A rental firm lends small robot arms to workshops for weeks at a time, to load machines and sort parts beside people. It needs a six-axis, table-top collaborative arm with an electric two-finger gripper. Renters are not robot people: they teach the arm by hand, knock it, splash it and return it dirty. Bystanders must see at a glance that it is live. It is clamped to whatever bench is there, without drilling. A dead joint must not send the whole arm away for repair.

The firm keeps its own control box, which gives 48 V DC (1 kW at most) and a CAN bus. Renters also bring their own tools.

The maker builds robots, with its own turning and milling shop. About €150,000 is available for tooling, and arms are put together by hand by a few fitters.

| Need | Target or limit |
|---|---|
| Yearly volume | 1,500 |
| Payload at tool flange | 3 kg |
| Reach, shoulder to last axis | 622 mm |
| Tool speed at full reach | at least 1.4 m/s |
| Repeatability | ±0.05 mm |
| Turn of base and of tool | at least ±150° |
| Tool face | ISO 9409-1-50-4-M6 |
| Gripper | 50 N a finger, 40 mm opening |
| Power failure | arm and grip both hold |
| Mass with gripper and bench mounting | 22 kg at most |
| Bench space | 1.2 m × 150 mm at most |
| Supply | one lead, 48 V, 200 W on average |
| Sealing of the arm | IP54 |
| Exchange of a joint | 1 hour, hand tools |
| Safety | ISO 10218-1 |
| Factory cost without control box | €4,500 |

---

**What the shoulder has to carry**

The worst case is the arm stretched level. I allow 10.2 kg of moving arm centred about 0.36 m out, which gives 36 N m. The 3 kg load and a 0.6 kg gripper at 0.66 m, the farthest the flange gets with the wrist tilted, add 23 N m. The shoulder therefore holds about 60 N m. The first wrist axis sees about 11 N m with the load at the fingertips.

**1. Six joints, two sizes**

Six tailored joints would be lightest, but they need six sets of castings and spares. One size throughout would hang shoulder-sized joints on the wrist. I use three large joints (86 mm diameter, 112 long) and three small ones (80 mm, 97 long). Each is a barrel with a side branch, so a neighbouring joint or link bolts to the branch. The firm stocks two spares, and each housing mould serves 4,500 pieces a year. This serves the cost target.

**2. An offset wrist**

Three wrist axes meeting at a point would simplify the control but need special housings. Offset axes let the same small joint repeat three times. Reach is 280 mm upper arm + 240 mm forearm + 102 mm wrist offset = 622 mm.

**3. Strain wave gears**

A planetary gear with 3 arcminutes of play moves the tool 0.6 mm at 0.66 m, which rules it out. Strain wave sets have almost no play and leave room for a hollow shaft.

| | Large | Small |
|---|---|---|
| Ratio | 120:1 | 100:1 |
| Motor | 0.7 N m | 0.25 N m |
| Output at 80 % efficiency | 67 N m | 20 N m |
| Drive rating, continuous / peak | 64 / 96 N m | 16 / 28 N m |
| Gear limit at starts and stops | 113 N m | 37 N m |
| Speed at 3,000 rpm | 150°/s | 180°/s |
| Brake at the output | 1 × 120 = 120 N m | 0.3 × 100 = 30 N m |

At full stretch the shoulder has 36 N m left to accelerate with. Its brake holds twice the static load. Since a slipping brake passes on about 120 N m, I size the structure for that, as torque and as tilting moment together.

A crossed roller bearing at each output takes the tilting. Eight M5 hub screws at about 12 kN each hold 8 × 12 kN × 0.15 × 12 mm = 173 N m by friction. Their heads reach past the gear's 32 mm hub, so a steel clamp ring keeps them off the thin diaphragm.

**4. Joints that come off whole**

An axial bolt flange would stand out beyond the barrel and catch on things. Instead a spigot enters a 9 mm deep port and radial M3 screws hold it, under a flush soft ring. A large port has 18 screws. With 120 N m of torque and 120 N m of tilting, the worst screw carries √(175² + 351²) = 392 N. Friction holds 420 N at 2.8 kN preload and a coefficient of 0.15. The margin is thin, and gear friction adds to the brake's torque, so the 4 mm dowel that sets the angle also backs the screws against twist. It does nothing against tilting; that case, with gear friction and uneven preload, must be worked out before release, and may call for larger screws. The price is 114 radial screws in the arm.

**5. Wires inside, without slip rings**

Outside cables snag, and slip rings cost money and wear. ±175° is enough turn, so the wires twist loose in a PTFE sleeve inside each hollow shaft. I estimate 1,650° per metre in the large joints against 2,000 allowed; this needs a life test. Each joint has its own drive board under the cap, so only power and one bus pair run through the arm. At 200 W the supply current is 4.2 A, behind a 12 A slow fuse.

A second encoder on the hollow shaft reads the true joint angle, so no homing is needed. Collisions are sensed from motor current. Six torque sensors would be better but do not fit the cost.

**6. Links sized for stiffness**

The upper arm is 6061 tube, 85 mm outside and 77 inside. At 120 N m its plain section sees 120,000 / 19,700 = 6 MPa, and the spigot between its screw holes about 8, three times that at their edges. 6061 bears some 95 in fatigue, so strength is no issue; the diameter follows the joints and gives stiffness. The forearm turns a corner at the elbow, so it is one cored A356 casting instead of a tube and an elbow with another joint between them.

**7. Holding to a strange bench**

A broad steel base plate is heavy and takes up the bench's depth. Two 40 × 40 slotted beams, 1 m long, weigh about 4 kg and take clamps anywhere along them. The 128 mm foot bolts to slot nuts. Its socket faces along the beams, so the lead drops between them.

A clamp on one beam leaves the other to lift. Two screw clamps therefore go in the box, each with a 118 × 40 × 12 mm bar of 6061 that lies across both beams. The clamp presses on the bar's middle, 59 mm in from the bench's edge, with its screw below the bench. One bar lies beside the foot, the other past the plug, where the lead has dropped between the beams. The clamps are 80 mm deep, open 160 mm for benches up to 100 mm thick, are rated for 4,000 N and weigh 0.9 kg each at most. At that force the bar sees 4,000 × 78 / 4 / 960 = 81 MPa, about a third of its yield strength.

**8. Tool head and gripper**

The tool head carries the ISO face, a light ring visible all round, two hand-guiding buttons and two M12 sockets, one for the gripper and one for the signals of renters' tools. How lightly a hand can lead the arm against its gear friction is to be tested.

In the gripper one motor turns a pinion of 7.2 mm pitch radius between two racks. Force per finger is 1 N m / (2 × 7.2 mm) = 69 N before guide friction. Air would need a compressor on site; two screws would need coupling. Each rack rides on two ball carriages 28 mm apart, because 50 N at the fingertip, 37 mm below the pinion's push, puts about 66 N on each. A motor brake keeps the grip when power fails.

**Making**

- Housings, foot and forearm: cast A356, machined at the seats, powder coated. The volume pays for these tools.
- Upper arm, stator supports, rear plates, tool head, adapter, mount: turned 6061. Moulds for these would use up the tooling money.
- Large output flanges C45; small ones 7075; clamp rings, racks and pinion 42CrMo4.
- Caps and orange rings: moulded PC-ABS, cheap to replace when scuffed. Seam rings: TPE.
- Gripper body: milled 6061, hard anodised. Cover, bottom plate and heat plates: laser-cut 5052.
- Clamp bars and blank fingers: milled 6061, left bare. The model does not show them.
- Bought: gear sets, bearings, motors, brakes, encoders, ball guides, gear motor, connectors, screw clamps.

**Assembly and service**

1. Shrink the stator into its bare support, let it cool, then bore the bearing seat and rear-plate recess together.
2. Build the motor with shaft, bearings, brake and encoder ring.
3. Fit seal, roller bearing, gear and output flange in the housing; lower the motor in; add board and heat plate. Run the joint on the bench.
4. Stack from the foot up, threading each harness section at mid travel.
5. Plug in, set zeros, close the caps, fit the gripper.

To change a joint: open the caps, unplug, slide the seam rings aside, undo the radial screws. The tool head is held to the last joint by eight long screws from below instead, reached once the gripper and its adapter are off.

**Check against the brief**

- Volume, 1,500: the castings and moulds suit it; fitting time not costed.
- Payload, 3 kg: not shown yet. With the load at the flange it is 60 against 64 N m, but 1.1 kg more than the 10.2 kg I allow would use that up, so the moving arm must be weighed and, if need be, lightened. At the gripper's fingertips, 0.78 m out, it is 63, with almost nothing in hand. The large gear is rated 52 N m at 2,000 rpm, so constant work at full stretch shortens its life; how far, at the firm's duty, is still to be calculated. The gripper is weaker: 2 × 50 N at friction 0.2 holds 2 kg at rest. Half of that has to be kept for motion and knocks, so flat fingers stop at 1 kg. Heavier parts need fingers shaped to them, which hold by form, not friction. Two blank fingers of 6061 go in the box for this, with the same foot and screws and, below the foot, a solid 12 × 16 mm blade, which clears the screw heads by 1 mm. The workshop mills them to its part, with a lip under it that carries 15 N a finger at 3 kg. Until they are cut, the limit stays 1 kg.
- Reach: met, 622 mm.
- Speed: met, 2.62 rad/s × 0.622 m = 1.6 m/s against 1.4.
- Repeatability: to be tested. Across the beams, 60 N m pulls one beam up with 60 / 0.078 = 770 N, so clamps belong close to the foot. A slipping brake makes it 120 / 0.078 = 1,540 N, and gear friction or a push at the top of the upright arm adds to it. That could tear a weak clamp off and tip the arm, so it comes with its own. Pressing midway between the beams, the two together need 2 × 1,540 = 3,080 N, and each is rated for 4,000 N.
- Turn: met, ±175° against ±150°. There are no hard stops; the controller limits travel. That limit has to be safety-rated, and it can't save the wires when a joint is turned by hand with its brake lifted, so a mechanical stop is still to be designed.
- Tool face: met, four M6 on a 50 mm circle, with 63 mm register, 31.5 mm recess and 6 mm pin hole.
- Gripper: met, 66 N a finger after friction against 50, and 2 × 20 = 40 mm.
- Power failure: met by calculation, 120 against 60 N m at the shoulder, 30 against 11 at the wrist. The grip brake holds 0.02 × 84 = 1.7 N m at the pinion, against 1 from the motor.
- Mass: to be weighed. 19.6 kg is estimated without clamps. Two clamps at 0.9 kg and two bars at 0.15 kg add 2.1 kg, which makes 21.7 kg and leaves 0.3 kg for the brake release.
- Bench space: met, 1,000 × 128 mm against 1,200 × 150.
- Supply: 48 V and one lead met; 200 W average to be tested. So is the peak: all six axes at rated output take 20 A × 48 V = 960 W of the box's 1 kW.
- IP54: to be tested, with sealant at the spigots and base plate. The gripper's jaw slots are open, so it falls short of the arm; since renters splash it, the slots still need wipers or covers.
- Joint exchange: to be timed. A shoulder swap means 36 radial screws. For the base joint the foot must also come off the beams, since its plug is reached from below.
- ISO 10218-1: missed as long as the model has no manual brake release. The rest is to be tested, above all current-based collision sensing. Lifting the stretched, loaded arm by hand against its shoulder brake takes at least (120 + 60) / 0.66 = 270 N at the tool flange. That is too much to free someone trapped, so before the arm is released its brakes must be made to lift without drive power, one at a time, while someone bears the arm's weight. Still to be worked out are a supply that reaches the brakes while the contactors are open and the motors stay dead, a control that picks one brake and can't be pressed by mistake, and what of this belongs in the firm's control box.
- Cost: not costed, nor are the casting tools and moulds against the €150,000; both need quotes. Two shared joint sizes, turned inner parts and no torque sensors serve it.

design.py (build123d, millimetres) builds the pieces and their assembly, and ends with product, the parts list, where each made piece names the folder of its shop programs. Its other words: bodies: what moves as one, the first standing still; joins: how the copies of a body hold; joints: a tree, each at 0 in the pose drawn; stops: copies that meet at the end of a range; couples: gears, screws, belts and cables; order: each copy with the way it comes from, and how far; show: about six seconds of the product at work; stands: false if it is held, hung or bolted down; mounted: what a wall, door or bench holds; yearly: how many are made in a year; spec: the ratings, loads, sizes and flows of such a product; drives: what moves each axis; tools: tool points with their payload; unit: two parts of one bought reducer or screw; harnesses: wires and cables with their ends, holds and runs, cut to length. Part 1 of 3:

FILE: design.py
"""Six-axis collaborative arm, 3 kg and 622 mm, with an electric parallel gripper, on two slotted beams."""

from dataclasses import dataclass
from functools import cache
from math import acos, cos, degrees, dist, pi, radians, sin, tan

from build123d import *


# ---------------------------------------------------------------- axes and pose
SHOULDER_HEIGHT, UPPER_ARM, FOREARM, WRIST_OFFSET, FLANGE_OFFSET = 140, 280, 240, 102, 100
LEAN, ELBOW_BEND, TOOL_TURN = 16, 89, 43  # upper arm from upright, forearm from straight, tool from its zero
DROOP = LEAN + ELBOW_BEND - 90  # forearm below level; wrist 1 takes it out again
SWING, ELBOW_SWING, STROKE = 175, 150, 20

# ---------------------------------------------------------------- metric screws (ISO 261, 273, 4762, 10642)
PITCH = {2: 0.4, 2.5: 0.45, 3: 0.5, 4: 0.7, 5: 0.8, 6: 1, 10: 1, 12: 1}
CLEAR = {2: 2.4, 2.5: 2.9, 3: 3.4, 4: 4.5, 5: 5.5, 6: 6.6}
HEAD_BORE = {2: 4.2, 2.5: 5, 3: 6, 4: 7.5, 6: 10.5}
SINK, DRILL_POINT = 2.24, 140
LEAD_IN, SLIP, CLOSE, TRUE = 0.4, 0.04, 0.02, 0.01  # chamfer; play of a pilot, of a link's spigot and of a reducer's register
BOND, SHRINK_FIT, SUPPORT_PLAY = 0.02, 0.09, 0.3  # play of a bonded seat; a stator's interference swells its support by 0.08, within the play

# ---------------------------------------------------------------- all joints
SEAM, BLEND, WALL = 0.5, 8, 5
PILOT, PORT_DEPTH, PORT_LEDGE, PORT_SCREW_Z, SPIGOT_WALL = 2, 9, 2, -5, 6  # a port takes the spigot of a joint or of a link
LINK_SPIGOT = PORT_DEPTH - 0.3  # a link stops on the port's face
DOWEL_D, DOWEL_L, DOWEL_PROUD, KEYWAY_DEPTH = 4, 8, 2, 7
DOWEL_PRESS = 0.02  # an ISO 2338 m6 dowel that nothing shuts in has its hole reamed under size
KEYWAY_W = DOWEL_D + CLOSE
BAND_W, BAND_T = 9.7, 1  # the seam ring over a port's screws
CAST_STOCK, CORE_DRAFT, SIDE_DRAFT = 1.2, 1, 1.5
WINDOW_D, WINDOW_W, WINDOW_RISE, WINDOW_R = 36, 13, 0.5, 2  # harness window from barrel to branch; the trunk plug backs into its top
FLANGE_TOP, LEDGE_T, SEAL_T, SEAL_SECTION = 5, 5, 4, 3.5
TUBE_D, TUBE_BORE, TUBE_FOOT, TUBE_TOP, TUBE_NOTCH = 12, 8.9, 3, 17.5, (2, 1.5)  # hollow shaft; its notch keys the encoder ring
LINER_HOLE, LINER_BORE, LINER_SEAT, LINER_TAB, LINER_KEY, LINER_KEY_W = 10.6, 7.5, 2, -5.5, 5, 3.2
SLEEVE, BUSH_BORE, BUSH_THREAD, BUSH_HEAD, BUSH_AF = (7.6, 8.6), 7.2, 6, 3, 11  # PTFE sleeve and trumpet bush in the hollow shaft
INNER_BEARING, FRONT_BEARING, REAR_BEARING = (12, 18, 4), (20, 27, 4), (17, 26, 5)  # 6701, 6704, 6803
CAM_T, SHAFT_BORE, SHAFT_SHOULDER, SHAFT_FLATS, RING_SEAT = 7, 13, 22, 15.5, 15  # wave generator's web, rotor shaft
SHAFT_NOSE_GAP = 0.2  # the rotor shaft seats on its collar, and its nose stands off the 6701's outer ring
WINDING, PLATE_T, BRAKE_T, SPRING_T, SPRING_STRIP = 3, 4, 11, 1, 0.25
PLATE_PILOT, PLATE_RECESS = 1.5, 1.7  # length of the rear plate's pilot, and depth of its recess in the stator support
PLATE_SCREW_ANGLES, MOTOR_DOWEL = (55, 220), (3, 8)  # the rear plate fits its support one way, and the support its reducer
MOTOR_RING_D, OUTPUT_RING_D, RING_TOP, RING_RECESS, RING_LIP, RING_SCREW_L = 35, 24, 17, 2.5, 0.8, 6  # encoder rings
READER, READER_SPOTS = (5, 5, 2.5), [(0, 10), (-11, 11)]
LEAD_ANGLE, BRAKE_LEAD_ANGLE, NOTCH_W = -35, -52, 8
POST_CIRCLE, POST_ANGLES, POST_H, POST_AF, POST_STUD, SPACER_H = 56, (160, 250, 90), 20, 4.5, 4, 3
STUD_ROOM = 1  # under the tip of a standoff's stud
BOARD_D, BOARD_HOLE, BOARD_T, BOARD_CHORD, BOARD_NOTCH = 67, 13.2, 1.6, 22, (14, -10)
DRIVE_SOCKETS = [(13.5, 17, 90, 8), (13.5, 0, -90, 6), (2, -15.5, -90, 3)]  # Micro-Fit 3.0: x, y, turn, pins
SOCKET_PEGS = {3: (0.35, [0]), 4: (0.35, [-2.35, 2.35]), 6: (1.735, [0]), 8: (1.735, [-2.35, 2.35])}  # by pins: toward the mouth, and along the row
HEAT_PLATE_T, HEAT_PLATE_CORNER, TIE_AT, PAD, PAD_AT = 3, (-5, 14), (-21, 2), (15, 10, 2), (-15.5, -11.5)
HEAT_PLATE_HOLE, TIE_SLOT, TIE_SPAN, EDGE_PAD_L, EDGE_PAD_T = 3, (5, 3), 7, 56, 0.8  # a soft strip joins the plate's rim to the barrel
CLAMP_BORE, CLAMP_EDGE_R, BOSS_SHORT = TUBE_D + 0.2, 0.5, 0.5  # the flexspline's clamp ring, and its gap over the flange's boss
CAP_FLANGE, CAP_WALL, CAP_SPIGOT, CAP_PLAY, CAP_LAND, CORD = 1.5, 2, 4.5, 0.2, 1.2, 1.5
GROOVE_W, GROOVE_DEPTH, CAP_ENTRY, CAP_ENTRY_ANGLE = 2, 0.8 * CORD, 0.5, 30  # the cap seal's groove, its depth taken from the bore; the bore's lead-in
RIM_T, RIM_W, RIM_SCREW_INSET = 2, 6, 2.8
PRY_D, PRY_IN, PRY_H = 10, 2.5, 1  # notch under the cap for a blade, on the branch's side
MARK_D, MARK_L, MARK_DEPTH = 2, 3, 0.5  # zero marks on both sides of a seam; they meet at mid travel


@dataclass(frozen=True)
class Module:
    """One joint size. Z runs from the output seam to the cap, X along the branch."""

    name: str
    d: float
    length: float
    branch_z: float
    branch_x: float
    rim_screws: int
    port_screws: int
    ratio: int
    gear_bolts: int
    rollers: float  # pitch circle of the crossed rollers
    race_t: float
    hub_d: float  # flexspline's hub
    hub_bore: float
    hub_t: float
    hub_foot: float
    clamp_t: float  # clamp ring, where the screws' heads are wider than the hub
    bolt: float  # flexspline screws
    hub_bolts: int
    hub_circle: float
    hub_bolt_l: float
    cup_d: float
    cup_l: float
    teeth_w: float
    cam_d: float  # bore of the wave generator's flexible bearing
    cam_recess: float
    cam_bolt: float
    cam_circle: float
    deck: float  # the circular spline's face for the motor
    gear_bolt_l: float
    iron: float  # underside of the stator's stack
    stator_d: float
    rotor_d: float
    stack: float
    motor_bolt_l: float
    brake_d: float

    bore = property(lambda s: s.d - 2 * WALL)
    branch_d = property(lambda s: s.d - 1)
    band_seat = property(lambda s: s.d - 2 * BAND_T)
    spigot = property(lambda s: s.bore - CLOSE)
    spigot_bore = property(lambda s: s.bore - 2 * SPIGOT_WALL)
    hub_top = property(lambda s: s.hub_foot + s.hub_t)
    hub_seat = property(lambda s: s.hub_top + s.clamp_t)
    flange_floor = property(lambda s: s.hub_seat - s.hub_bolt_l)
    land = property(lambda s: s.bore - 2)
    seal_d = property(lambda s: s.land + 2 * SEAL_SECTION)
    ledge = property(lambda s: FLANGE_TOP + 1)
    ledge_top = property(lambda s: s.ledge + LEDGE_T)
    race_top = property(lambda s: s.ledge_top + s.race_t)
    gear_circle = property(lambda s: s.bore - 8)
    register = property(lambda s: s.bore - 20)
    cam_top = property(lambda s: s.hub_foot + s.cup_l)
    teeth = property(lambda s: s.cam_top - s.teeth_w)
    cam_face = property(lambda s: s.cam_top - s.cam_recess)
    collar = property(lambda s: s.cam_circle + 2 * s.cam_bolt)
    nose = property(lambda s: s.cam_face - PILOT + SHAFT_NOSE_GAP)
    inner_bearing = property(lambda s: s.cam_face - PILOT - INNER_BEARING[2])
    boss_top = property(lambda s: s.iron - 1)
    front_bearing = property(lambda s: s.boss_top - FRONT_BEARING[2])
    floor = property(lambda s: s.iron - WINDING - 0.5)
    rear_bearing = property(lambda s: s.iron + s.stack + 2)
    plate = property(lambda s: s.rear_bearing + 3)
    plate_seat = property(lambda s: s.stator_d + 1)
    plate_top = property(lambda s: s.plate + PLATE_T)
    bush = property(lambda s: s.plate_top + TUBE_TOP + RING_LIP)
    board = property(lambda s: s.plate_top + POST_H)
    heat_plate = property(lambda s: s.board + BOARD_T + SPACER_H)
    rim = property(lambda s: s.length - RIM_T - CAP_FLANGE)
    port = property(lambda s: Pos(s.branch_x, 0, s.branch_z) * Rot(0, 90, 0))


# The cups have the catalogue hubs and lengths of a full-length size 20 set and of a short size 17 set.
LARGE = Module("Large", d=86, length=112, branch_z=64, branch_x=53, rim_screws=4, port_screws=18, ratio=120, gear_bolts=16, rollers=56, race_t=10,
               hub_d=32, hub_bore=16, hub_t=3, hub_foot=15, clamp_t=5, bolt=5, hub_bolts=8, hub_circle=24, hub_bolt_l=25,
               cup_d=50.5, cup_l=29, teeth_w=8, cam_d=35.6, cam_recess=3, cam_bolt=3, cam_circle=26,
               deck=42, gear_bolt_l=30, iron=51, stator_d=60, rotor_d=37, stack=14, motor_bolt_l=40, brake_d=48)
SMALL = Module("Small", d=80, length=97, branch_z=52, branch_x=WRIST_OFFSET - 52, rim_screws=3, port_screws=8, ratio=100, gear_bolts=8, rollers=52, race_t=8,
               hub_d=27.2, hub_bore=15, hub_t=2, hub_foot=14, clamp_t=0, bolt=3, hub_bolts=10, hub_circle=21, hub_bolt_l=16,
               cup_d=43, cup_l=12.5, teeth_w=5, cam_d=30.3, cam_recess=0, cam_bolt=2, cam_circle=24,
               deck=25.5, gear_bolt_l=16, iron=38, stator_d=50, rotor_d=29, stack=8, motor_bolt_l=35, brake_d=40)

# ---------------------------------------------------------------- beams and foot
BEAM, BEAM_L, BEAM_CORNER, BEAM_CORE, BEAM_VOID = 40, 1000, 3, 6.8, 5.5
SLOT_W, SLOT_LIP, SLOT_ROOM, SLOT_DEPTH = 8.2, 4.3, 20, 12.2  # slot 8
FOOT_D, FOOT_CIRCLE, FOOT_FLANGE, FOOT_CONE_TOP, FOOT_RIB, FOOT_SCOOP_R = 128, 110, 20, 64, 52, 18
FOOT_H, FOOT_SEAT = SHOULDER_HEIGHT - LARGE.branch_z, FOOT_FLANGE - 6
FOOT_ROOM, FOOT_STEP, FOOT_THROAT, PORT_BORE, PORT_T, FOOT_DRAFT = 79, 17, 63, 58, 15, 2
BASE_PLATE_D, BASE_PLATE_T, BASE_PLATE_CIRCLE, BASE_PLATE_SEAT = 96, 1.5, 88, 3.5
BASE_SOCKET_Z, BASE_SOCKET_SEAT, BASE_PLUG_D, BASE_PLUG_L, BASE_LEAD_D = 10.5, 61, 18, 52, 10  # M12 L-coded, IEC 61076-2-111

# ---------------------------------------------------------------- links
UPPER_TUBE_L = UPPER_ARM - 2 * LARGE.branch_x
UPPER_TUBE_BORE, NECK_L, NECK_RAMP = 77, 5, 15  # a link's wall thickens toward its spigot
FOREARM_D, FOREARM_WALL, FLARE_FROM, FLARE_TO = 72, 4.5, 130, 172
FOREARM_END = FOREARM - SMALL.branch_x
BEND_PIVOT = (53.5, 4)
BEND_ROWS = [(0, 11, 96, 42.5), (15, 10.5, 97.5, 42.3), (30, 10, 99, 41.3), (45, 10, 97, 39.8),
             (60, 10.5, 92, 38.2), (75, 11.7, 87, 36.7), (90, 13, 85, 36)]  # angle, throat and back from the pivot, half width

# ---------------------------------------------------------------- tool head; Z is 0 at the last seam
HEAD_D, HEAD_BOTTOM, LIGHT_D, LIGHT_BOTTOM, NOSE_D, NOSE_BOTTOM = 81, -14, 77, -18, 74, -41
TOOL_FACE = SMALL.branch_z - FLANGE_OFFSET
REGISTER_D, TOOL_CIRCLE, RECESS_D, RECESS_DEPTH, TOOL_DOWEL = 63, 50, 31.5, 6, 6  # ISO 9409-1-50-4-M6
NECK_D, NECK_TOP, NOSE_CIRCLE, NOSE_SEAT, LIGHT_SLOT, LIGHT_PLAY, HEAD_THROAT = 71, -12.5, 64, -34, 8, 0.2, 48
LIGHT_REBATE, LIGHT_SEAL_T = 74.8, 0.8 * CORD  # an O-ring seals the light ring to the head base
RELIEF_W, RELIEF_DEPTH, PAD_ANGLES, PAD_SPAN = 10, 2.3, (22.5, 112.5, 247.5), 20  # the tool board stands on three pads
CAVITY_D, WELL_D, WELL_FLOOR, TOOL_BOARD_D, TOOL_BOARD_CIRCLE = 56, 42, -37, 55, 48
TOOL_BOARD_Z, TOOL_WINDOW, TOOL_WINDOW_AT = LIGHT_BOTTOM - BOARD_T, (22, 15), (0, -3.5)
TOOL_TRUNK_SOCKET = (6, 11.5, 90, 4)  # Micro-Fit 3.0
SOCKET_Z, SOCKET_SEAT, SOCKET_SPOT, SOCKET_ANGLES, BUTTON_ANGLES = -29, 35.5, 16, (270, 90), (0, 180)
PLUG_D, PLUG_AXIS, PLUG_BOOT, PLUG_TILT = 15, 20, 28, 38  # M12, IEC 61076-2
LEAD_D, INLINE_L, INLINE_TOP, INLINE_WAY = 5.5, 48, (-40, 24, 0), (-59, -56, -53)
STRAP_W, STRAP_T, STRAP_BOTTOM, STRAP_FLARE = 12, 1.5, -2.5, 3  # level, and low enough to turn with the tool
TAG, TAG_AT, TAG_WAY = (44, 19, 0.4), (-92, -56, -88), (1, 0, -1)

# ---------------------------------------------------------------- gripper; Z is 0 on top of its body
ADAPTER_T, MOUNT_T = 7, 11
MOUNT_PILOT, BODY_PILOT, MOUNT_BOLTS, BODY_BOLTS = 20, 26, (6.5, 24.5), (20, 5)
MOUNT_DOWEL, MOUNT_PIN = (3, 20), [(-27, 0)]  # one dowel through the mount clocks adapter and body
GRIP_L, GRIP_W, GRIP_H, GRIP_CHAMFER, GUIDE_T, GLAND_Z = 72, 34, 85, 3, 4, -25
LAMP_D, LAMP_Z, LAMP_L, LAMP_TAIL = 3, -15, 7.5, 5  # status lamp over the gland, set low enough to clear the top wall
BAY_L, BAY_TOP, BAY_BOTTOM, BAY_FLOOR, BAY_R, TROUGH_W, TROUGH_FLOOR = 60, -8, -69, -6, 5.2, 24, -12
MOTOR_WAY = BAY_TOP - 6  # the gear motor goes in through the pilot bore, which ends here
COVER_L, COVER_TOP, COVER_BOTTOM, COVER_T, COVER_SCREWS = 64, -1.5, -71.5, 1.5, [(-26, -4.8), (26, -4.8), (-25, -64)]
GEARMOTOR_D, GEARMOTOR_L, GEARMOTOR_BOSS, GEARMOTOR_CIRCLE, GEARMOTOR_SHAFT, SHAFT_FLAT = 22, 58, 10, 18, 4, 1.5
GEAR_MODULE, PINION_TEETH, PRESSURE_ANGLE, BACKLASH, PINION_T = 0.6, 24, 20, 0.05, 3.5
PINION_R = GEAR_MODULE * PINION_TEETH / 2
PINION_BEARING, PINION_BEARING_FLANGE, PINION_HUB_L = (8, 12, 3.5), (13.6, 0.8), 4  # MF128
PINION_PIN, PINION_PIN_Z, GUIDE_DOWEL, GUIDE_DOWEL_SUNK = (1.5, 7.8), -1.8, (2.5, 8), 4.5  # needle roller DIN 5402; the guide plate's dowels
RACK_T, RACK_WEB, RACK_FROM, RACK_BACK, RUN_PLAY, CHANNEL_R = 6, 1.5, -9, 15, 0.3, 2.2  # a rack touches only its carriages
RAIL, RAIL_Y, RAIL_PITCH, RAIL_SUNK = (64, 5, 3.6), 8.5, 15, 0.8  # MGN5 miniature ball guide
CARRIAGE, CARRIAGE_H, CARRIAGE_HOLES, CARRIAGE_X = (16, 12, 4.5), 6, 8, (-4, 24)  # two lightly preloaded MGN5C carry each rack
LOW_HEAD, RAIL_SCREW_L, RACK_SCREW_L = (3.5, 0.6), 6, 3  # M2 precision screws, JCIS 10-70
JAW_FROM, JAW_TO, JAW_Y, JAW_W = 17, 32, 12, 6  # the post of a rack that carries a finger
FINGER_FOOT, FINGER_L, FINGER_T, FINGER_W, FINGER_GAP, FINGER_NECK_R = 7, 31, 7.5, 7, 0.2, 9
FINGER_ROOT_L, FINGER_ROOT_W, FINGER_BACK = 13, 10, JAW_TO + 0.5
GRIP_BOARD, GRIP_BOARD_AT, GRIP_BOARD_HOLES, GRIP_POST_H = (16.5, 58), (21, -39), [(0, 25.5), (0, -25.5)], 5

UP = (Align.CENTER, Align.CENTER, Align.MIN)
FLIP = Rot(180, 0, 0)


# ================================================================ features
def polar(r, angle):
    return (r * cos(radians(angle)), r * sin(radians(angle)))


def circle_of(d, count, start=0):
    return [polar(d / 2, start + 360 * k / count) for k in range(count)]


def four(x, y):
    return [(x, y), (-x, y), (-x, -y), (x, -y)]


def corners(profile):
    """(radius, z) of a section given as (diameter, z) or (diameter, z, chamfer)."""
    points, out = [(p[0] / 2, p[1]) for p in profile], []
    for k, here in enumerate(points):
        if len(profile[k]) == 2:
            out.append(here)
            continue
        for other in (points[k - 1], points[(k + 1) % len(points)]):
            out.append(tuple(a + (b - a) * profile[k][2] / dist(here, other) for a, b in zip(here, other)))
    return out


def ring(bore, d, z0, z1, edge=0):
    broken = (edge,) if edge else ()
    return [(bore, z0), (d, z0, *broken), (d, z1, *broken), (bore, z1)]


def round_body(profile):
    with BuildPart() as body:
        with BuildSketch(Plane.XZ):
            Polygon(*corners(profile), align=None)
        revolve(axis=Axis.Z)
    return body.part


def turned(profile, mode=Mode.ADD, at=Pos()):
    add(at * round_body(profile), mode=mode)


@dataclass
class Holes:
    """Like holes at (x, y), entered at z; way is -1 downward, 1 upward."""

    at: list
    z: float
    way: int
    d: float
    depth: float
    through: bool = True
    tap: bool = False
    ream: bool = False
    head: tuple = ()  # counterbore: diameter, depth
    sink: float = 0  # countersink diameter

    core = property(lambda h: h.d - PITCH[h.d] if h.tap else round(h.d - 0.2, 1) if h.ream else h.d)
    drilled = property(lambda h: h.depth if h.through else h.depth + (3 * PITCH[h.d] if h.tap else 0.8 if h.ream else 0))

    def section(self):
        mouth = [(self.head[0], 0), self.head, (self.d, self.head[1])] if self.head else [(self.d, 0)]
        if self.sink:
            mouth = [(self.sink, 0), (self.d, (self.sink - self.d) / 2)]
        end = [(self.core, self.depth), (self.core, self.drilled)] if self.drilled > self.depth else []
        point = 0 if self.through else self.core / 2 / tan(radians(DRILL_POINT / 2))
        return [(d, self.z + self.way * deep) for d, deep in [(0, 0), *mouth, (self.d, self.depth), *end, (0, self.drilled + point)]]

    def seats(self, frame=Pos()):
        """Where the screws' heads bear."""
        z = self.z + self.way * (self.head[1] if self.head else 0)
        return [frame * Pos(x, y, z) * (FLIP if self.way > 0 else Pos()) for x, y in self.at]


def drill(*patterns, frames=(Pos(),)):
    for holes in patterns:
        bit = round_body(holes.section())
        with Locations(*[frame * Pos(x, y) for frame in frames for x, y in holes.at]):
            add(bit, mode=Mode.SUBTRACT)


def for_screws(at, z, way, size, depth, head=0):
    return Holes(at, z, way, CLEAR[size], depth, head=(HEAD_BORE[size], head) if head else ())


def radial(z, angles):
    """Frames on the axis whose Z points outward."""
    return [Rot(0, 0, angle) * Pos(0, 0, z) * Rot(0, 90, 0) for angle in angles]


# ================================================================ bolt patterns
def gear_bolts(s):
    return circle_of(s.gear_circle, s.gear_bolts)


def hub_bolts(s):
    return circle_of(s.hub_circle, s.hub_bolts)


def motor_bolts(s):
    return circle_of(s.gear_circle, 4, 180 / s.gear_bolts)


def cam_bolts(s):
    return circle_of(s.cam_circle, 4)


def brake_bolts(s):
    return circle_of(s.brake_d - 6, 3)


def rim_bolts(s):
    return circle_of(s.d - 2 * RIM_SCREW_INSET, s.rim_screws, 180 / s.rim_screws)


def motor_pin(s):
    return [polar(s.gear_circle / 2, 45 + 180 / s.gear_bolts)]


def plate_bolts(s):
    return [polar(s.gear_circle / 2, angle) for angle in PLATE_SCREW_ANGLES]


def port_sides(s):
    return radial(PORT_SCREW_Z, [360 * (k + 0.5) / s.port_screws for k in range(s.port_screws)])


POSTS = [polar(POST_CIRCLE / 2, angle) for angle in POST_ANGLES]
KEY_SIDE = radial(-PORT_DEPTH / 2, [0])[0]
RING_SIDES = radial(BRAKE_T + 2, [0, 120])


# ================================================================ ports and spigots
# With peak torque and as large a tilting moment at once, a large port's worst screw carries 315 N; its friction holds 420 N.
def port_hole(s):
    return Holes([(0, 0)], s.band_seat / 2 + 0.3, -1, CLEAR[3], WALL, sink=SINK * 3 + 1)


def spigot_thread(s):
    return Holes([(0, 0)], s.bore / 2 + 0.2, -1, 3, SPIGOT_WALL + 0.5, tap=True)


def spigot_pin_hole(s):
    return Holes([(0, 0)], s.bore / 2 + 0.2, -1, DOWEL_D - DOWEL_PRESS, SPIGOT_WALL + 0.5, ream=True)


def keyway(reach, z0, z1, frame=Pos(), width=KEYWAY_W):
    with BuildSketch(Plane(frame).offset(z0)) as slot:
        SlotCenterPoint((reach - 3, 0), (reach, 0), width)
    extrude(slot.sketch, amount=z1 - z0, mode=Mode.SUBTRACT)


def port_keyway(s):
    """It runs right through the port's wall, under the seam ring."""
    return s.band_seat / 2 + 0.5


def mark_at(d):
    """Centre of the cutter that leaves a zero mark on the -X side of a barrel."""
    return MARK_DEPTH - (d + MARK_D) / 2


def zero_mark(d, z0, z1):
    turned(ring(0, MARK_D, z0, z1), Mode.SUBTRACT, Pos(mark_at(d), 0) * Rot(0, 0, 180))


def port(s, frame):
    """Bore, keyway, screw holes and the seam ring's seat."""
    turned([(0, -PORT_DEPTH), (s.bore, -PORT_DEPTH), (s.bore, -LEAD_IN), (s.bore + 2 * LEAD_IN, 0), (0, 0)], Mode.SUBTRACT, frame)
    turned(ring(s.band_seat, s.band_seat + 20, -BAND_W, 1), Mode.SUBTRACT, frame)
    keyway(port_keyway(s), -KEYWAY_DEPTH, 1, frame)
    drill(port_hole(s), frames=[frame * side for side in port_sides(s)])


def spigot_holes(s, frame=Pos()):
    drill(spigot_thread(s), frames=[frame * side for side in port_sides(s)])
    drill(spigot_pin_hole(s), frames=[frame * KEY_SIDE])


def make_seam_ring(s):
    """It lies flush, shut in between the port's shoulder and the next piece."""
    with BuildPart() as band:
        turned([(s.band_seat - 0.2, 0.1 - BAND_W), (s.d - 0.2, 0.1 - BAND_W), (s.d, -0.1), (s.band_seat - 0.4, -0.1)])
        with BuildSketch(Plane.XY.offset(-0.1)):  # a rib in the port's keyway holds the zero mark over the dowel
            with Locations((0.3 - s.band_seat / 2, 0)):
                Rectangle(1, DOWEL_D)
        extrude(amount=KEYWAY_DEPTH - 0.5, dir=(0, 0, -1), taper=CORE_DRAFT)
        zero_mark(s.d, -MARK_L, 0)
    return band.part


# ================================================================ joint housing
@cache
def housing_skin(s, stock=0):
    with BuildPart() as skin:
        with Locations((0, 0, -BLEND)):
            Cylinder(s.d / 2, s.length + 4 * BLEND, rotation=(0, 0, 180), align=UP)
        with BuildSketch(Plane(s.port * Rot(0, 0, 180)).offset(stock)):
            Circle(s.branch_d / 2)
        extrude(amount=-s.branch_x - stock)
        fillet([e for e in skin.edges() if e.geom_type not in (GeomType.CIRCLE, GeomType.LINE)], BLEND)
        split(bisect_by=Plane.XY.offset(SEAM - stock), keep=Keep.TOP)
        split(bisect_by=Plane.XY.offset(s.rim + stock), keep=Keep.BOTTOM)
    return skin.part


def barrel_room(s):
    """The barrel as cast, with the opening of its ledge"""
    top, floor, mouth, opening = s.rim + CAST_STOCK, s.ledge_top + CAST_STOCK, s.bore - 2 * CAST_STOCK, s.gear_circle - 9
    return [(0, s.ledge - CAST_STOCK), (opening - 0.6, s.ledge - CAST_STOCK), (opening, floor),
            (mouth - 2 * (top - floor) * tan(radians(CORE_DRAFT)), floor, 1), (mouth, top), (0, top)]


def seal_room(s):
    return [(0, SEAM - CAST_STOCK), (s.seal_d - 2 * CAST_STOCK, SEAM - CAST_STOCK), (s.seal_d - 3 * CAST_STOCK, s.ledge - CAST_STOCK, 1), (0, s.ledge - CAST_STOCK)]


@cache
def branch_room(s):
    """The branch's hollow and the harness window"""
    face, deep, mouth = Plane(s.port), s.branch_x - 14, s.bore / 2 - PORT_LEDGE
    with BuildPart() as room:
        with BuildSketch(face.offset(CAST_STOCK)):
            Circle(mouth)
        extrude(amount=deep, dir=-face.z_dir, taper=SIDE_DRAFT)
        Cylinder(s.d / 2 - 1, 2 * s.length, rotation=(0, 0, 180), align=UP, mode=Mode.SUBTRACT)
        with BuildSketch(face):
            Circle(WINDOW_D / 2)
        extrude(amount=deep - 10, dir=-face.z_dir, taper=SIDE_DRAFT)
        with BuildSketch(face.offset(CAST_STOCK)):
            with Locations((-WINDOW_RISE - mouth / 2, 0)):
                RectangleRounded(mouth, WINDOW_W, WINDOW_R)
        extrude(amount=deep - 11, dir=-face.z_dir, taper=SIDE_DRAFT)
        turned(barrel_room(s), Mode.SUBTRACT, Rot(0, 0, 180))
    return room.part


def pry_at(s):
    return (s.d + PRY_D) / 2 - PRY_IN


def housing_holes(s):
    return {"rim": Holes(rim_bolts(s), s.rim, -1, 2, 5.5, through=False, tap=True),
            "ledge": Holes(gear_bolts(s), s.ledge, 1, 3, LEDGE_T, tap=True)}


def make_housing(s):
    with BuildPart() as housing:
        add(housing_skin(s))
        chamfer(housing.edges().filter_by(GeomType.CIRCLE).sort_by(Axis.Z)[0], LEAD_IN)
        turned(barrel_room(s)[:3] + [(0, s.ledge_top + CAST_STOCK)], Mode.SUBTRACT)
        turned([(0, s.ledge_top), (s.bore, s.ledge_top), (s.bore, s.rim - CAP_ENTRY / tan(radians(CAP_ENTRY_ANGLE))), (s.bore + 2 * CAP_ENTRY, s.rim), (0, s.rim)],
               Mode.SUBTRACT, Rot(0, 0, 180))
        turned([(0, SEAM), (s.seal_d + 2 * LEAD_IN, SEAM), (s.seal_d, SEAM + LEAD_IN), (s.seal_d, s.ledge), (0, s.ledge)], Mode.SUBTRACT)
        add(branch_room(s), mode=Mode.SUBTRACT)
        port(s, s.port)
        drill(*housing_holes(s).values())
        zero_mark(s.d, 0, SEAM + MARK_L)
        turned(ring(0, PRY_D, s.rim - PRY_H, s.rim + 1), Mode.SUBTRACT, Pos(pry_at(s), 0))
    return housing.part


def cap_groove(s):
    """It stretches the O-ring 2.3 %; the barrel squeezes it 20 %, and it fills three quarters of the groove."""
    return ring(s.bore - 2 * GROOVE_DEPTH, s.bore, -CAP_LAND - GROOVE_W, -CAP_LAND)


def make_cap(s, grooved=True):
    crown, spigot, top = s.d - 2 * RIM_W - 0.8, s.bore - CAP_PLAY, CAP_FLANGE + RIM_T
    with BuildPart() as cap:
        turned([(0, top - CAP_WALL), (spigot - 4.9, top - CAP_WALL, 0.3), (spigot - 4.7, -CAP_SPIGOT), (spigot - 0.1, -CAP_SPIGOT, LEAD_IN), (spigot, 0),
                (s.d, 0), (s.d, CAP_FLANGE), (crown, CAP_FLANGE), (crown - 0.1, top, 0.3), (0, top)])
        if grooved:
            turned(cap_groove(s), Mode.SUBTRACT)
        drill(for_screws(rim_bolts(s), CAP_FLANGE, -1, 2, CAP_FLANGE))
    return cap.part


def rim_holes(s):
    return Holes(rim_bolts(s), RIM_T, -1, CLEAR[2], RIM_T, sink=SINK * 2)


def make_cap_ring(s):
    with BuildPart() as rim:
        turned([(s.d - 2 * RIM_W, 0), (s.d, 0), (s.d - 0.1, RIM_T, 0.3), (s.d - 2 * RIM_W + 0.1, RIM_T)])
        drill(rim_holes(s))
    return rim.part


# ================================================================ joint output
def output_flange_profile(s):
    """One boss centres both the bearing's inner ring and the flexspline's hub."""
    boss, top = s.hub_bore - TRUE, s.hub_top - (BOSS_SHORT if s.clamp_t else 0)
    return [(LINER_HOLE, s.flange_floor, LEAD_IN), (s.spigot_bore, s.flange_floor), (s.spigot_bore, -PORT_DEPTH, LEAD_IN), (s.spigot, -PORT_DEPTH, LEAD_IN),
            (s.spigot, 0), (s.land, 0), (s.land, FLANGE_TOP - 0.8), (s.land - 0.8, FLANGE_TOP),
            (boss, FLANGE_TOP), (boss, top, 0.3), (TUBE_D, top, 0.3), (TUBE_D, LINER_SEAT), (LINER_HOLE, LINER_SEAT)]


def output_flange_holes(s):
    """Threads for the flexspline and, in the wrist size, for the tool head."""
    head = Holes(circle_of(NOSE_CIRCLE, 8, 90 / SMALL.port_screws), -PORT_DEPTH, 1, 3, 6, through=False, tap=True)
    return [Holes(hub_bolts(s), s.flange_floor, 1, s.bolt, FLANGE_TOP - s.flange_floor, tap=True), *([head] if s is SMALL else [])]


def make_output_flange(s):
    with BuildPart() as flange:
        turned(output_flange_profile(s), at=Rot(0, 0, 180))
        keyway(LINER_KEY, s.flange_floor - 1, LINER_SEAT + 0.2, width=LINER_KEY_W)
        drill(*output_flange_holes(s))
        spigot_holes(s)
    return flange.part


def hollow_shaft_round(s):
    """One ground diameter for the bonded seat, the bearing and the encoder ring: diameter, from, to."""
    return TUBE_D - BOND, TUBE_FOOT, s.plate_top + TUBE_TOP


def hollow_shaft_thread(s):
    return Holes([(0, 0)], s.plate_top + TUBE_TOP, -1, 10, BUSH_THREAD + 0.5, through=False, tap=True)


def make_hollow_shaft(s):
    width, depth = TUBE_NOTCH
    with BuildPart() as shaft:
        low, foot, top, mouth = ring(TUBE_BORE, *hollow_shaft_round(s), 0.3)
        turned([(*low, 0.3), foot, top, mouth])
        drill(hollow_shaft_thread(s))
        with Locations((-TUBE_D / 2, 0, s.plate_top + TUBE_TOP - depth)):
            Box(TUBE_D / 2, width, 2 * depth, align=UP, mode=Mode.SUBTRACT)
    return shaft.part


def make_cable_liner():
    """Its collar is shut in under the hollow shaft and its sleeve; a key keeps it from turning."""
    collar, neck = TUBE_D - 0.3, LINER_HOLE - 0.3
    with BuildPart() as liner:
        turned(ring(LINER_BORE, collar, LINER_SEAT, TUBE_FOOT))
        with BuildSketch(Plane.XZ.rotated((0, 0, -50))):  # tongue for the harness tie
            Polygon(*corners([(LINER_BORE + 0.2, LINER_TAB), (neck - 0.2, LINER_TAB), (neck, LINER_SEAT), (LINER_BORE, LINER_SEAT)]), align=None)
        revolve(axis=Axis.Z, revolution_arc=100)
        with Locations((LINER_KEY, 0, 0)):
            Box(1.4, LINER_KEY_W - 0.8, LINER_SEAT, align=UP)
    return liner.part


def sleeve_length(s):
    return int(s.bush - BUSH_THREAD - TUBE_FOOT)


def make_cable_bush():
    """It clamps the output encoder ring, keeps the sleeve in, and gives the wires a round plastic mouth."""
    with BuildPart() as bush:
        with BuildSketch():
            RegularPolygon(BUSH_AF / 2, 6, major_radius=False)
            Circle(TUBE_D / 2, mode=Mode.INTERSECT)
        extrude(amount=BUSH_HEAD)
        turned(ring(0, 10, -BUSH_THREAD, 0))
        Hole(BUSH_BORE / 2)
        fillet(bush.edges().filter_by(GeomType.CIRCLE).sort_by(Axis.Z)[-1], 1.8)
    return bush.part


def make_lip_seal(s):
    low = s.ledge - SEAL_T
    with BuildPart() as seal:
        turned([(s.land + 1, low), (s.seal_d, low), (s.seal_d, s.ledge, 0.3), (s.seal_d - 2.6, s.ledge), (s.seal_d - 2.6, low + 1),
                (s.land + 2.2, low + 1), (s.land + 1.6, low + 2.6), (s.land + 0.6, low + 2.6), (s.land - 0.3, low + 1.8)])
    return seal.part


# ================================================================ output bearing and reducer
def raceway(s, play):
    middle = s.ledge_top + 3
    return [(s.rollers + play, middle - 2), (s.rollers + play + 4, middle), (s.rollers + play, middle + 2)]


def make_outer_race(s):
    with BuildPart() as race:
        turned(ring(s.rollers + 0.1, s.bore - 0.02, s.ledge_top, s.race_top, 0.5) + raceway(s, 0.1)[::-1])
        drill(for_screws(gear_bolts(s), s.race_top, -1, 3, s.race_t))
    return race.part


def make_inner_race(s):
    """Its top is dished, so that only the flexspline's hub touches it."""
    neck, top, dish = s.rollers - 8, s.ledge_top + 6, s.hub_top - 1.5
    with BuildPart() as race:
        turned([(s.hub_bore, FLANGE_TOP, 0.6), (neck, FLANGE_TOP, 0.5), (neck, s.ledge_top - 1), (s.rollers, s.ledge_top + 0.5), *raceway(s, 0), (s.rollers, top),
                (s.cup_d + 1.5, top), (s.cup_d + 1, dish), (s.hub_d + 1, dish), (s.hub_d + 1, s.hub_foot), (s.hub_bore, s.hub_foot)])
        drill(for_screws(hub_bolts(s), s.hub_foot, -1, s.bolt, s.hub_foot - FLANGE_TOP))
    return race.part


def flexspline_holes(s):
    return for_screws(hub_bolts(s), s.hub_top, -1, s.bolt, s.hub_t)


CLAMP_HOLES = for_screws(hub_bolts(LARGE), LARGE.clamp_t, -1, LARGE.bolt, LARGE.clamp_t)


def make_clamp_ring():
    """It is no wider than the flexspline's hub, and its round edge keeps off the diaphragm's root, either way up."""
    with BuildPart() as clamp:
        turned(ring(CLAMP_BORE, LARGE.hub_d, 0, LARGE.clamp_t))
        chamfer(clamp.edges().filter_by(GeomType.CIRCLE).group_by(SortBy.RADIUS)[0], LEAD_IN)
        fillet(clamp.edges().filter_by(GeomType.CIRCLE).group_by(SortBy.RADIUS)[-1], CLAMP_EDGE_R)
        drill(CLAMP_HOLES)
    return clamp.part


def make_flexspline(s):
    diaphragm = s.hub_top - 0.5
    with BuildPart() as cup:
        turned([(s.hub_bore, s.hub_foot, 0.3), (s.hub_d, s.hub_foot), (s.hub_d, diaphragm), (s.cup_d, diaphragm, 0.8), (s.cup_d, s.teeth), (s.cup_d + 0.8, s.teeth), (s.cup_d + 0.8, s.cam_top),
                (s.cup_d - 1, s.cam_top), (s.cup_d - 1, s.hub_top, 0.5), (s.hub_bore, s.hub_top)])
        drill(flexspline_holes(s))
    return cup.part


def circular_spline_holes(s):
    thickness = s.deck - s.race_top
    return [for_screws(gear_bolts(s), s.deck, -1, 3, thickness, s.deck - s.ledge - s.gear_bolt_l),
            Holes(motor_bolts(s), s.deck, -1, 3, min(thickness, 9), through=thickness < 9, tap=True), Holes(motor_pin(s), s.deck, -1, MOTOR_DOWEL[0] + 0.1, 5, through=False, sink=4)]


def make_circular_spline(s):
    top = s.deck + PILOT
    with BuildPart() as spline:
        turned([(s.rollers + 2, s.race_top), (s.bore - 0.02, s.race_top, LEAD_IN), (s.bore - 0.02, s.deck, LEAD_IN), (s.register - TRUE, s.deck), (s.register - TRUE, top, 0.3),
                (s.cup_d + 0.9, top), (s.cup_d + 0.9, s.teeth), (s.rollers + 2, s.teeth)])
        drill(*circular_spline_holes(s))
    return spline.part


def wave_generator_holes(s):
    return for_screws(cam_bolts(s), s.cam_face - CAM_T, 1, s.cam_bolt, CAM_T, 2)


def make_wave_generator(s):
    seat, foot, rim = INNER_BEARING[1], s.cam_face - CAM_T, s.cup_d - 1.1
    recess = [(s.collar + 1, s.cam_top), (s.collar + 1, s.cam_face)] if s.cam_recess else []
    with BuildPart() as cam:
        turned([(seat - 2, foot), (s.cam_d, foot), (s.cam_d, s.teeth), (rim, s.teeth, 0.5), (rim, s.cam_top, 0.5), *recess,
                (seat, s.cam_face, 0.5), (seat, s.inner_bearing), (seat - 2, s.inner_bearing)])
        drill(wave_generator_holes(s))
    return cam.part


# ================================================================ motor, brake and encoders
def stator_support_seats(s):
    """The rear plate's recess and the front bearing's seat, bored together once the stator is shrunk in: diameter, floor, mouth, chamfer."""
    return [(s.plate_seat, s.plate - PLATE_RECESS, s.plate, 0.3), (FRONT_BEARING[1] + BOND, s.front_bearing, s.boss_top, LEAD_IN)]


def stator_support_profile(s, stock=0):
    """It is centred by the circular spline's register, below the stator, and stands clear of the barrel. Its blank has stock in the seat, and no recess."""
    (recess, floor, _, edge), (seat, *_) = stator_support_seats(s)
    d, lip = s.bore - SUPPORT_PLAY, s.front_bearing - 1
    mouth = [(s.stator_d, s.plate, edge)] if stock else [(recess, s.plate, edge), (recess, floor), (s.stator_d, floor)]
    return [(s.register, s.deck, 0.3), (d, s.deck, LEAD_IN), (d, s.plate, LEAD_IN), *mouth, (s.stator_d, s.iron), (s.stator_d - 2, s.iron), (s.stator_d - 2, s.boss_top),
            (seat - stock, s.boss_top, LEAD_IN), (seat - stock, s.front_bearing), (seat - 2, s.front_bearing), (seat - 2, lip), (s.register, lip)]


def winding_groove(s):
    """Inner and outer diameter of the room for the winding round the front bearing."""
    return s.rotor_d + 2, s.stator_d - 2


def stator_support_holes(s):
    """In the wrist size the standoffs stand over the support's wall, which is relieved under their studs."""
    reliefs = [Holes(POSTS, s.plate, -1, CLEAR[2.5], STUD_ROOM, through=False)] if s is SMALL else []
    return [for_screws(motor_bolts(s), s.plate, -1, 3, s.plate - s.deck), Holes(plate_bolts(s), s.plate, -1, 3, 7, through=False, tap=True), *reliefs,
            Holes(motor_pin(s), s.deck, 1, MOTOR_DOWEL[0], MOTOR_DOWEL[1] / 2, through=False, ream=True)]


def make_stator_support(s):
    with BuildPart() as support:
        turned(stator_support_profile(s))
        turned(ring(*winding_groove(s), s.floor, s.iron), Mode.SUBTRACT)
        drill(*stator_support_holes(s))
    return support.part


def rotor_shaft_seats(s):
    """Ground seats of the front bearing with the rotor, and of the rear bearing: diameter, from, to."""
    return [(FRONT_BEARING[0] + 0.01, s.front_bearing, s.rear_bearing), (REAR_BEARING[0] + 0.01, s.rear_bearing, s.plate_top - 1)]


def rotor_shaft_profile(s, stock=0):
    top, step = s.plate_top + RING_TOP - RING_RECESS, s.plate_top + BRAKE_T - 2
    front, rear = [seat[0] + stock for seat in rotor_shaft_seats(s)]
    return [(INNER_BEARING[1] - 2, s.nose), (INNER_BEARING[1] - TRUE, s.nose, 0.3), (INNER_BEARING[1] - TRUE, s.cam_face), (s.collar, s.cam_face, 0.3), (s.collar, s.cam_face + 3, 0.3),
            (SHAFT_SHOULDER, s.cam_face + 3), (SHAFT_SHOULDER, s.front_bearing), (front, s.front_bearing), (front, s.rear_bearing, 0.3), (rear, s.rear_bearing),
            (rear, s.plate_top - 2), (REAR_BEARING[0] - SLIP, s.plate_top - 1), (REAR_BEARING[0] - SLIP, step, 0.3), (RING_SEAT - CLOSE, step), (RING_SEAT - CLOSE, top, 0.3),
            (SHAFT_BORE, top), (SHAFT_BORE, s.cam_face), (INNER_BEARING[1] - 2, s.cam_face)]


def rotor_shaft_holes(s):
    return [Holes(cam_bolts(s), s.cam_face, 1, s.cam_bolt, 3, tap=True)]


def make_rotor_shaft(s):
    with BuildPart() as shaft:
        turned(rotor_shaft_profile(s))
        with BuildSketch(Plane.XY.offset(s.plate_top)):  # two flats drive the brake disc
            with GridLocations(0, SHAFT_FLATS + 4, 1, 2):
                Rectangle(20, 4)
        extrude(amount=RING_TOP, mode=Mode.SUBTRACT)
        drill(*rotor_shaft_holes(s))
    return shaft.part


def rear_plate_profile(s):
    seat, pilot, lip = REAR_BEARING[1], s.plate - PLATE_PILOT, s.rear_bearing + REAR_BEARING[2] + SPRING_T
    return [(seat, s.rear_bearing, LEAD_IN), (seat + 4, s.rear_bearing, 0.3), (seat + 4, pilot), (s.plate_seat - TRUE, pilot, LEAD_IN), (s.plate_seat - TRUE, s.plate),
            (s.bore - 1, s.plate, 0.3), (s.bore - 1, s.plate_top, 0.3), (seat - 4, s.plate_top, 0.3), (seat - 4, lip), (seat, lip)]


def rear_plate_holes(s):
    return [for_screws(motor_bolts(s), s.plate_top, -1, 3, PLATE_T), for_screws(plate_bolts(s), s.plate_top, -1, 3, PLATE_T),
            Holes(brake_bolts(s) + POSTS, s.plate_top, -1, 2.5, PLATE_T + PLATE_PILOT, tap=True)]


def lead_notch(s):
    """Centres of the two ends of the slot for the motor's leads."""
    return [polar(r, LEAD_ANGLE) for r in (s.stator_d / 2 - 2, s.bore / 2 - 6)]


def make_rear_plate(s):
    with BuildPart() as plate:
        turned(rear_plate_profile(s))
        with BuildSketch(Plane.XY.offset(s.rear_bearing)):
            inner, outer = map(Vector, lead_notch(s))
            SlotCenterPoint((inner + outer) / 2, outer, NOTCH_W)
        extrude(amount=2 * PLATE_T, mode=Mode.SUBTRACT)
        drill(*rear_plate_holes(s))
    return plate.part


def make_stator(s):
    with BuildPart() as stator:
        turned(ring(s.rotor_d + 1, s.stator_d + SHRINK_FIT, s.iron, s.iron + s.stack, 0.5))
        with BuildSketch(Plane.XY.offset(s.iron)):
            with PolarLocations(s.rotor_d / 2, 18):
                Rectangle(2.6, 1.5)
        extrude(amount=s.stack, mode=Mode.SUBTRACT)
        turned(ring(s.rotor_d + 3, s.stator_d - 3, s.iron - WINDING, s.iron + s.stack + WINDING, 0.8))
    return stator.part


def make_rotor(s):
    with BuildPart() as rotor:
        turned(ring(FRONT_BEARING[0] - 0.02, s.rotor_d, s.iron - 0.5, s.iron + s.stack + 0.5))
        with BuildSketch(Plane.XY.offset(s.iron - 0.5)):
            with PolarLocations(s.rotor_d / 2, 16):
                Rectangle(4, 0.8)
        extrude(amount=s.stack + 1, mode=Mode.SUBTRACT)
        turned(ring(FRONT_BEARING[0] - 0.02, SHAFT_SHOULDER, s.boss_top, s.iron))
    return rotor.part


def brake_holes(s):
    return for_screws(brake_bolts(s), s.plate_top + BRAKE_T, -1, 2.5, BRAKE_T, 4)


def make_brake(s):
    low, room, bore = s.plate_top, s.brake_d - 11.5, REAR_BEARING[0] + 3
    with BuildPart() as brake:
        turned([(bore, low - 0.8), (REAR_BEARING[1] - 4 - SLIP, low - 0.8), (REAR_BEARING[1] - 4 - SLIP, low), (s.brake_d, low), (s.brake_d, low + BRAKE_T), (bore, low + BRAKE_T),
                (bore, low + 4.1), (room, low + 4.1), (room, low + 1.4), (bore, low + 1.4)])
        drill(brake_holes(s))
    return brake.part


def make_brake_disc(s):
    with BuildPart() as disc:
        with BuildSketch(Plane.XY.offset(s.plate_top + 1.5)):
            Circle(s.brake_d / 2 - 6)
            with BuildSketch(mode=Mode.SUBTRACT):
                Circle(REAR_BEARING[0] / 2)
                Rectangle(20, SHAFT_FLATS + SLIP, mode=Mode.INTERSECT)
        extrude(amount=2.5)
    return disc.part


RING_THREAD = Holes([(0, 0)], MOTOR_RING_D / 2 + 0.1, -1, 2, (MOTOR_RING_D - RING_SEAT) / 2 + 0.3, tap=True)


def make_motor_encoder_ring():
    """Two set screws hold it on the rotor shaft's shoulder, so that it comes off for the brake."""
    hub = RING_SEAT + 3.5
    with BuildPart() as track:
        turned([(RING_SEAT, BRAKE_T - 2, 0.5), (hub, BRAKE_T - 2), (hub, BRAKE_T + 0.5), (MOTOR_RING_D, BRAKE_T + 0.5), (MOTOR_RING_D, RING_TOP),
                (OUTPUT_RING_D + 2, RING_TOP), (OUTPUT_RING_D + 2, RING_TOP - RING_RECESS), (RING_SEAT, RING_TOP - RING_RECESS)], at=Rot(0, 0, 180))
        drill(RING_THREAD, frames=RING_SIDES)
    return track.part


def make_output_encoder_ring():
    """Its lip seats on the hollow shaft's end and sets the reading gap; a tab in the shaft's notch sets its angle."""
    low, hub, top, (width, depth) = RING_TOP - RING_RECESS + 0.5, TUBE_D + 2, TUBE_TOP + RING_LIP, TUBE_NOTCH
    with BuildPart() as track:
        turned([(TUBE_D, low, 0.3), (OUTPUT_RING_D, low), (OUTPUT_RING_D, RING_TOP), (hub, RING_TOP), (hub, top), (10.2, top), (10.2, TUBE_TOP), (TUBE_D, TUBE_TOP)])
        with Locations((-TUBE_D / 2, 0, TUBE_TOP - depth + 0.2)):
            Box(1.6, width - TRUE, depth, align=UP)
    return track.part


def make_wave_spring():
    """Three waves, drawn 0.2 higher than they sit."""
    rise, r = SPRING_T + 0.2 - SPRING_STRIP, REAR_BEARING[1] / 2 - 0.95
    with BuildPart() as wave:
        for angle in range(0, 121, 15):
            with BuildSketch(Plane.XZ.rotated((0, 0, angle))):
                with Locations((r, SPRING_STRIP / 2 + rise * (1 - cos(radians(3 * angle))) / 2)):
                    Rectangle(1.6, SPRING_STRIP)
        loft()
    with BuildPart() as spring:
        with PolarLocations(0, 3):
            add(wave.part)
    return spring.part


def make_plain_ring(bore, d, z0, z1, edge=0):
    with BuildPart() as plain:
        turned(ring(bore, d, z0, z1, edge))
    return plain.part


def make_block(length, width, height):
    with BuildPart() as block:
        Box(length, width, height, align=UP)
    return block.part


def make_bearing_ring(size, outer, flange=()):
    bore, d, width = size
    middle = bore + (d - bore) / 3 + (0.05 if outer else -0.05)
    race = [(middle, 0), (middle, width / 2 - 1), (middle + 2, width / 2), (middle, width / 2 + 1), (middle, width)]
    with BuildPart() as bearing:
        turned(race + [(d if outer else bore, z, 0.3) for z in (width, 0)])
        if flange:
            turned(ring(middle, flange[0], width - flange[1], width))
    return bearing.part


# ================================================================ drive electronics
def peg_holes(*sockets):
    for x, y, turn, pins in sockets:
        forward, row = SOCKET_PEGS[pins]
        with Locations(*[(x + (-forward if turn > 0 else forward), y + offset) for offset in row]):
            Circle(1.5, mode=Mode.SUBTRACT)

def make_drive_board():
    with BuildPart() as board:
        with BuildSketch() as outline:
            Circle(BOARD_D / 2)
            with Locations((BOARD_CHORD, 0)):
                Rectangle(BOARD_D, BOARD_D, align=(Align.MIN, Align.CENTER), mode=Mode.SUBTRACT)
            with Locations(BOARD_NOTCH):
                Rectangle(BOARD_D, BOARD_D, align=(Align.MIN, Align.MAX), mode=Mode.SUBTRACT)
            fillet(outline.vertices().sort_by_distance(BOARD_NOTCH)[0], 1.5)
            Circle(BOARD_HOLE / 2, mode=Mode.SUBTRACT)
            with Locations(*POSTS):
                Circle(2.7 / 2, mode=Mode.SUBTRACT)
            peg_holes(*DRIVE_SOCKETS)
        extrude(amount=BOARD_T)
    return board.part


def make_heat_plate(s):
    """It leads the bridge's heat to the barrel: 7 K/W with both pads, or 10 K at a large joint's rated current."""
    with BuildPart() as plate:
        with BuildSketch() as outline:
            Circle(s.bore / 2 - EDGE_PAD_T)
            with Locations(HEAT_PLATE_CORNER):
                Rectangle(BOARD_D, BOARD_D, align=Align.MAX, mode=Mode.INTERSECT)
            Circle(BOARD_HOLE / 2 + 4, mode=Mode.SUBTRACT)
            fillet([v for v in outline.vertices() if abs(v.Y) > 1], 2)
            with Locations(*POSTS[:2]):
                Circle(HEAT_PLATE_HOLE / 2, mode=Mode.SUBTRACT)
            with Locations(TIE_AT), GridLocations(TIE_SPAN, 0, 2, 1):  # bridge for the harness tie
                SlotOverall(*TIE_SLOT, rotation=90, mode=Mode.SUBTRACT)
        extrude(amount=HEAT_PLATE_T)
    return plate.part


EDGE_PAD_ANGLE = sum(POST_ANGLES[:2]) / 2


def make_edge_pad(s):
    span = degrees(2 * EDGE_PAD_L / (s.bore - EDGE_PAD_T))
    with BuildPart() as pad:
        with BuildSketch(Plane.XZ.rotated((0, 0, EDGE_PAD_ANGLE - span / 2))):
            Polygon(*corners(ring(s.bore - 2 * EDGE_PAD_T, s.bore, 0, HEAT_PLATE_T)), align=None)
        revolve(axis=Axis.Z, revolution_arc=span)
    return pad.part


def make_standoff(height):
    with BuildPart() as post:
        with BuildSketch():
            RegularPolygon(POST_AF / 2, 6, major_radius=False)
        extrude(amount=height)
        turned(ring(0, 2.5, -POST_STUD, 0))
        turned(ring(0, 2.5, max(height - 8, 0.6), height), Mode.SUBTRACT)
    return post.part


# ================================================================ beams and foot
def make_beam():
    face = BEAM / 2
    slot = [(face + 1, SLOT_W / 2), (face - SLOT_LIP, SLOT_W / 2), (face - SLOT_LIP, SLOT_ROOM / 2), (face - SLOT_DEPTH + 5, SLOT_ROOM / 2), (face - SLOT_DEPTH, SLOT_ROOM / 2 - 5)]
    with BuildPart() as beam:
        with BuildSketch(Plane.YZ):
            RectangleRounded(BEAM, BEAM, BEAM_CORNER)
            with PolarLocations(0, 4):
                Polygon(*slot, *[(x, -y) for x, y in slot[::-1]], align=None, mode=Mode.SUBTRACT)
            with Locations(*four(face - 5, face - 5)):
                RectangleRounded(BEAM_VOID, BEAM_VOID, 1, mode=Mode.SUBTRACT)
            Circle(BEAM_CORE / 2, mode=Mode.SUBTRACT)
        extrude(amount=BEAM_L / 2, both=True)
    return beam.part


def make_slot_nut():
    with BuildPart() as nut:
        with BuildSketch(Plane.YZ):
            Polygon((-7, 0), (-7, -3), (-4, -6), (4, -6), (7, -3), (7, 0), align=None)
        extrude(amount=10, both=True)
        Hole(3)
    return nut.part


@cache
def foot_casting(stock=0):
    lean, top = 2 * tan(radians(FOOT_DRAFT)), FOOT_H + stock
    with BuildPart() as foot:
        turned([(FOOT_ROOM + lean * (FOOT_STEP + stock), -stock), (FOOT_D + lean * stock, -stock), (FOOT_D - lean * (FOOT_FLANGE - 2), FOOT_FLANGE - 2),
                (LARGE.d + lean * (FOOT_H - FOOT_CONE_TOP), FOOT_CONE_TOP), (LARGE.d - lean * stock, top), (PORT_BORE - lean * stock, top), (PORT_BORE + lean * PORT_T, FOOT_H - PORT_T),
                (FOOT_THROAT - 3, FOOT_H - PORT_T - 5), (FOOT_THROAT, FOOT_STEP), (FOOT_ROOM, FOOT_STEP)])
        with BuildSketch(Plane.XY.offset(FOOT_FLANGE)):
            with Locations(*four(FOOT_RIB / 2 + 40, FOOT_RIB / 2 + 40)):
                RectangleRounded(78, 78, FOOT_SCOOP_R)
        extrude(amount=FOOT_CONE_TOP - FOOT_FLANGE, taper=-SIDE_DRAFT, mode=Mode.SUBTRACT)
    return foot.part


def foot_holes():
    return {"bolts": Holes(circle_of(FOOT_CIRCLE, 4, 45), FOOT_FLANGE, -1, CLEAR[6], FOOT_FLANGE, head=(11, FOOT_FLANGE - FOOT_SEAT)),
            "dowels": Holes(circle_of(FOOT_CIRCLE, 2, 90), 0, 1, 6, 8, through=False, ream=True),
            "plate": Holes(circle_of(BASE_PLATE_CIRCLE, 4, 45), BASE_PLATE_SEAT, 1, 3, 7.5, through=False, tap=True)}


BASE_SIDE = radial(BASE_SOCKET_Z, [0])[0]
BASE_SOCKET_HOLES = [Holes([(0, 0)], FOOT_D / 2, -1, 12, 17, through=False, tap=True, head=(SOCKET_SPOT + 1, FOOT_D / 2 - BASE_SOCKET_SEAT)),
                     Holes([(0, 0)], FOOT_D / 2, -1, 10, (FOOT_D - FOOT_ROOM) / 2 + 1)]


def make_foot():
    with BuildPart() as foot:
        add(foot_casting())
        port(LARGE, Pos(0, 0, FOOT_H))
        turned(ring(0, BASE_PLATE_D + 1, -1, BASE_PLATE_SEAT), Mode.SUBTRACT)
        drill(*foot_holes().values())
        drill(*BASE_SOCKET_HOLES, frames=[BASE_SIDE * Rot(0, 0, 90)])
    return foot.part


def make_base_plate():
    with BuildPart() as plate:
        with BuildSketch():
            Circle(BASE_PLATE_D / 2)
            with Locations(*foot_holes()["plate"].at):
                Circle(CLEAR[3] / 2, mode=Mode.SUBTRACT)
        extrude(amount=BASE_PLATE_T)
    return plate.part


def make_base_plug():
    with BuildPart() as plug:
        turned([(12, 3), (BASE_PLUG_D, 3, 0.5), (BASE_PLUG_D, 15, 0.5), (BASE_PLUG_D - 3, 15), (BASE_PLUG_D - 3, 16), (BASE_PLUG_D - 1, 16), (BASE_PLUG_D - 1, 34),
                (BASE_LEAD_D + 3, 38), (BASE_LEAD_D + 2, BASE_PLUG_L), (0, BASE_PLUG_L), (0, 10), (12, 10)])
    return plug.part


# ================================================================ links; their spigots are one with them, and drilled in one jig
TUBE_ENDS = [Pos(), Pos(0, 0, UPPER_TUBE_L) * FLIP]


def upper_arm_tube_profile():
    s = LARGE
    end = [(UPPER_TUBE_BORE, NECK_L + NECK_RAMP), (s.spigot_bore, NECK_L), (s.spigot_bore, -LINK_SPIGOT, LEAD_IN), (s.spigot, -LINK_SPIGOT, LEAD_IN), (s.spigot, 0), (s.branch_d, 0, LEAD_IN)]
    return end + [(d, UPPER_TUBE_L - z, *edge) for d, z, *edge in end[::-1]]


def make_upper_arm_tube():
    with BuildPart() as tube:
        turned(upper_arm_tube_profile(), at=Rot(0, 0, 180))
        for frame in TUBE_ENDS:
            spigot_holes(LARGE, frame)
    return tube.part


FOREARM_AXIS = Pos(0, 0, LARGE.branch_x) * Rot(0, 90, 0)
FOREARM_MOUTH = FOREARM_AXIS * Pos(0, 0, FOREARM_END) * FLIP


def elbow_bend(wall):
    with BuildPart() as bend:
        for angle, throat, back, half in BEND_ROWS:
            out = Vector(-cos(radians(angle)), 0, sin(radians(angle)))
            middle = Vector(BEND_PIVOT[0], 0, BEND_PIVOT[1]) + out * (throat + back) / 2
            with BuildSketch(Plane(middle, x_dir=-out, z_dir=(out.Z, 0, -out.X))):
                Ellipse((back - throat) / 2 - wall, half - wall)
        loft()
    return bend.part
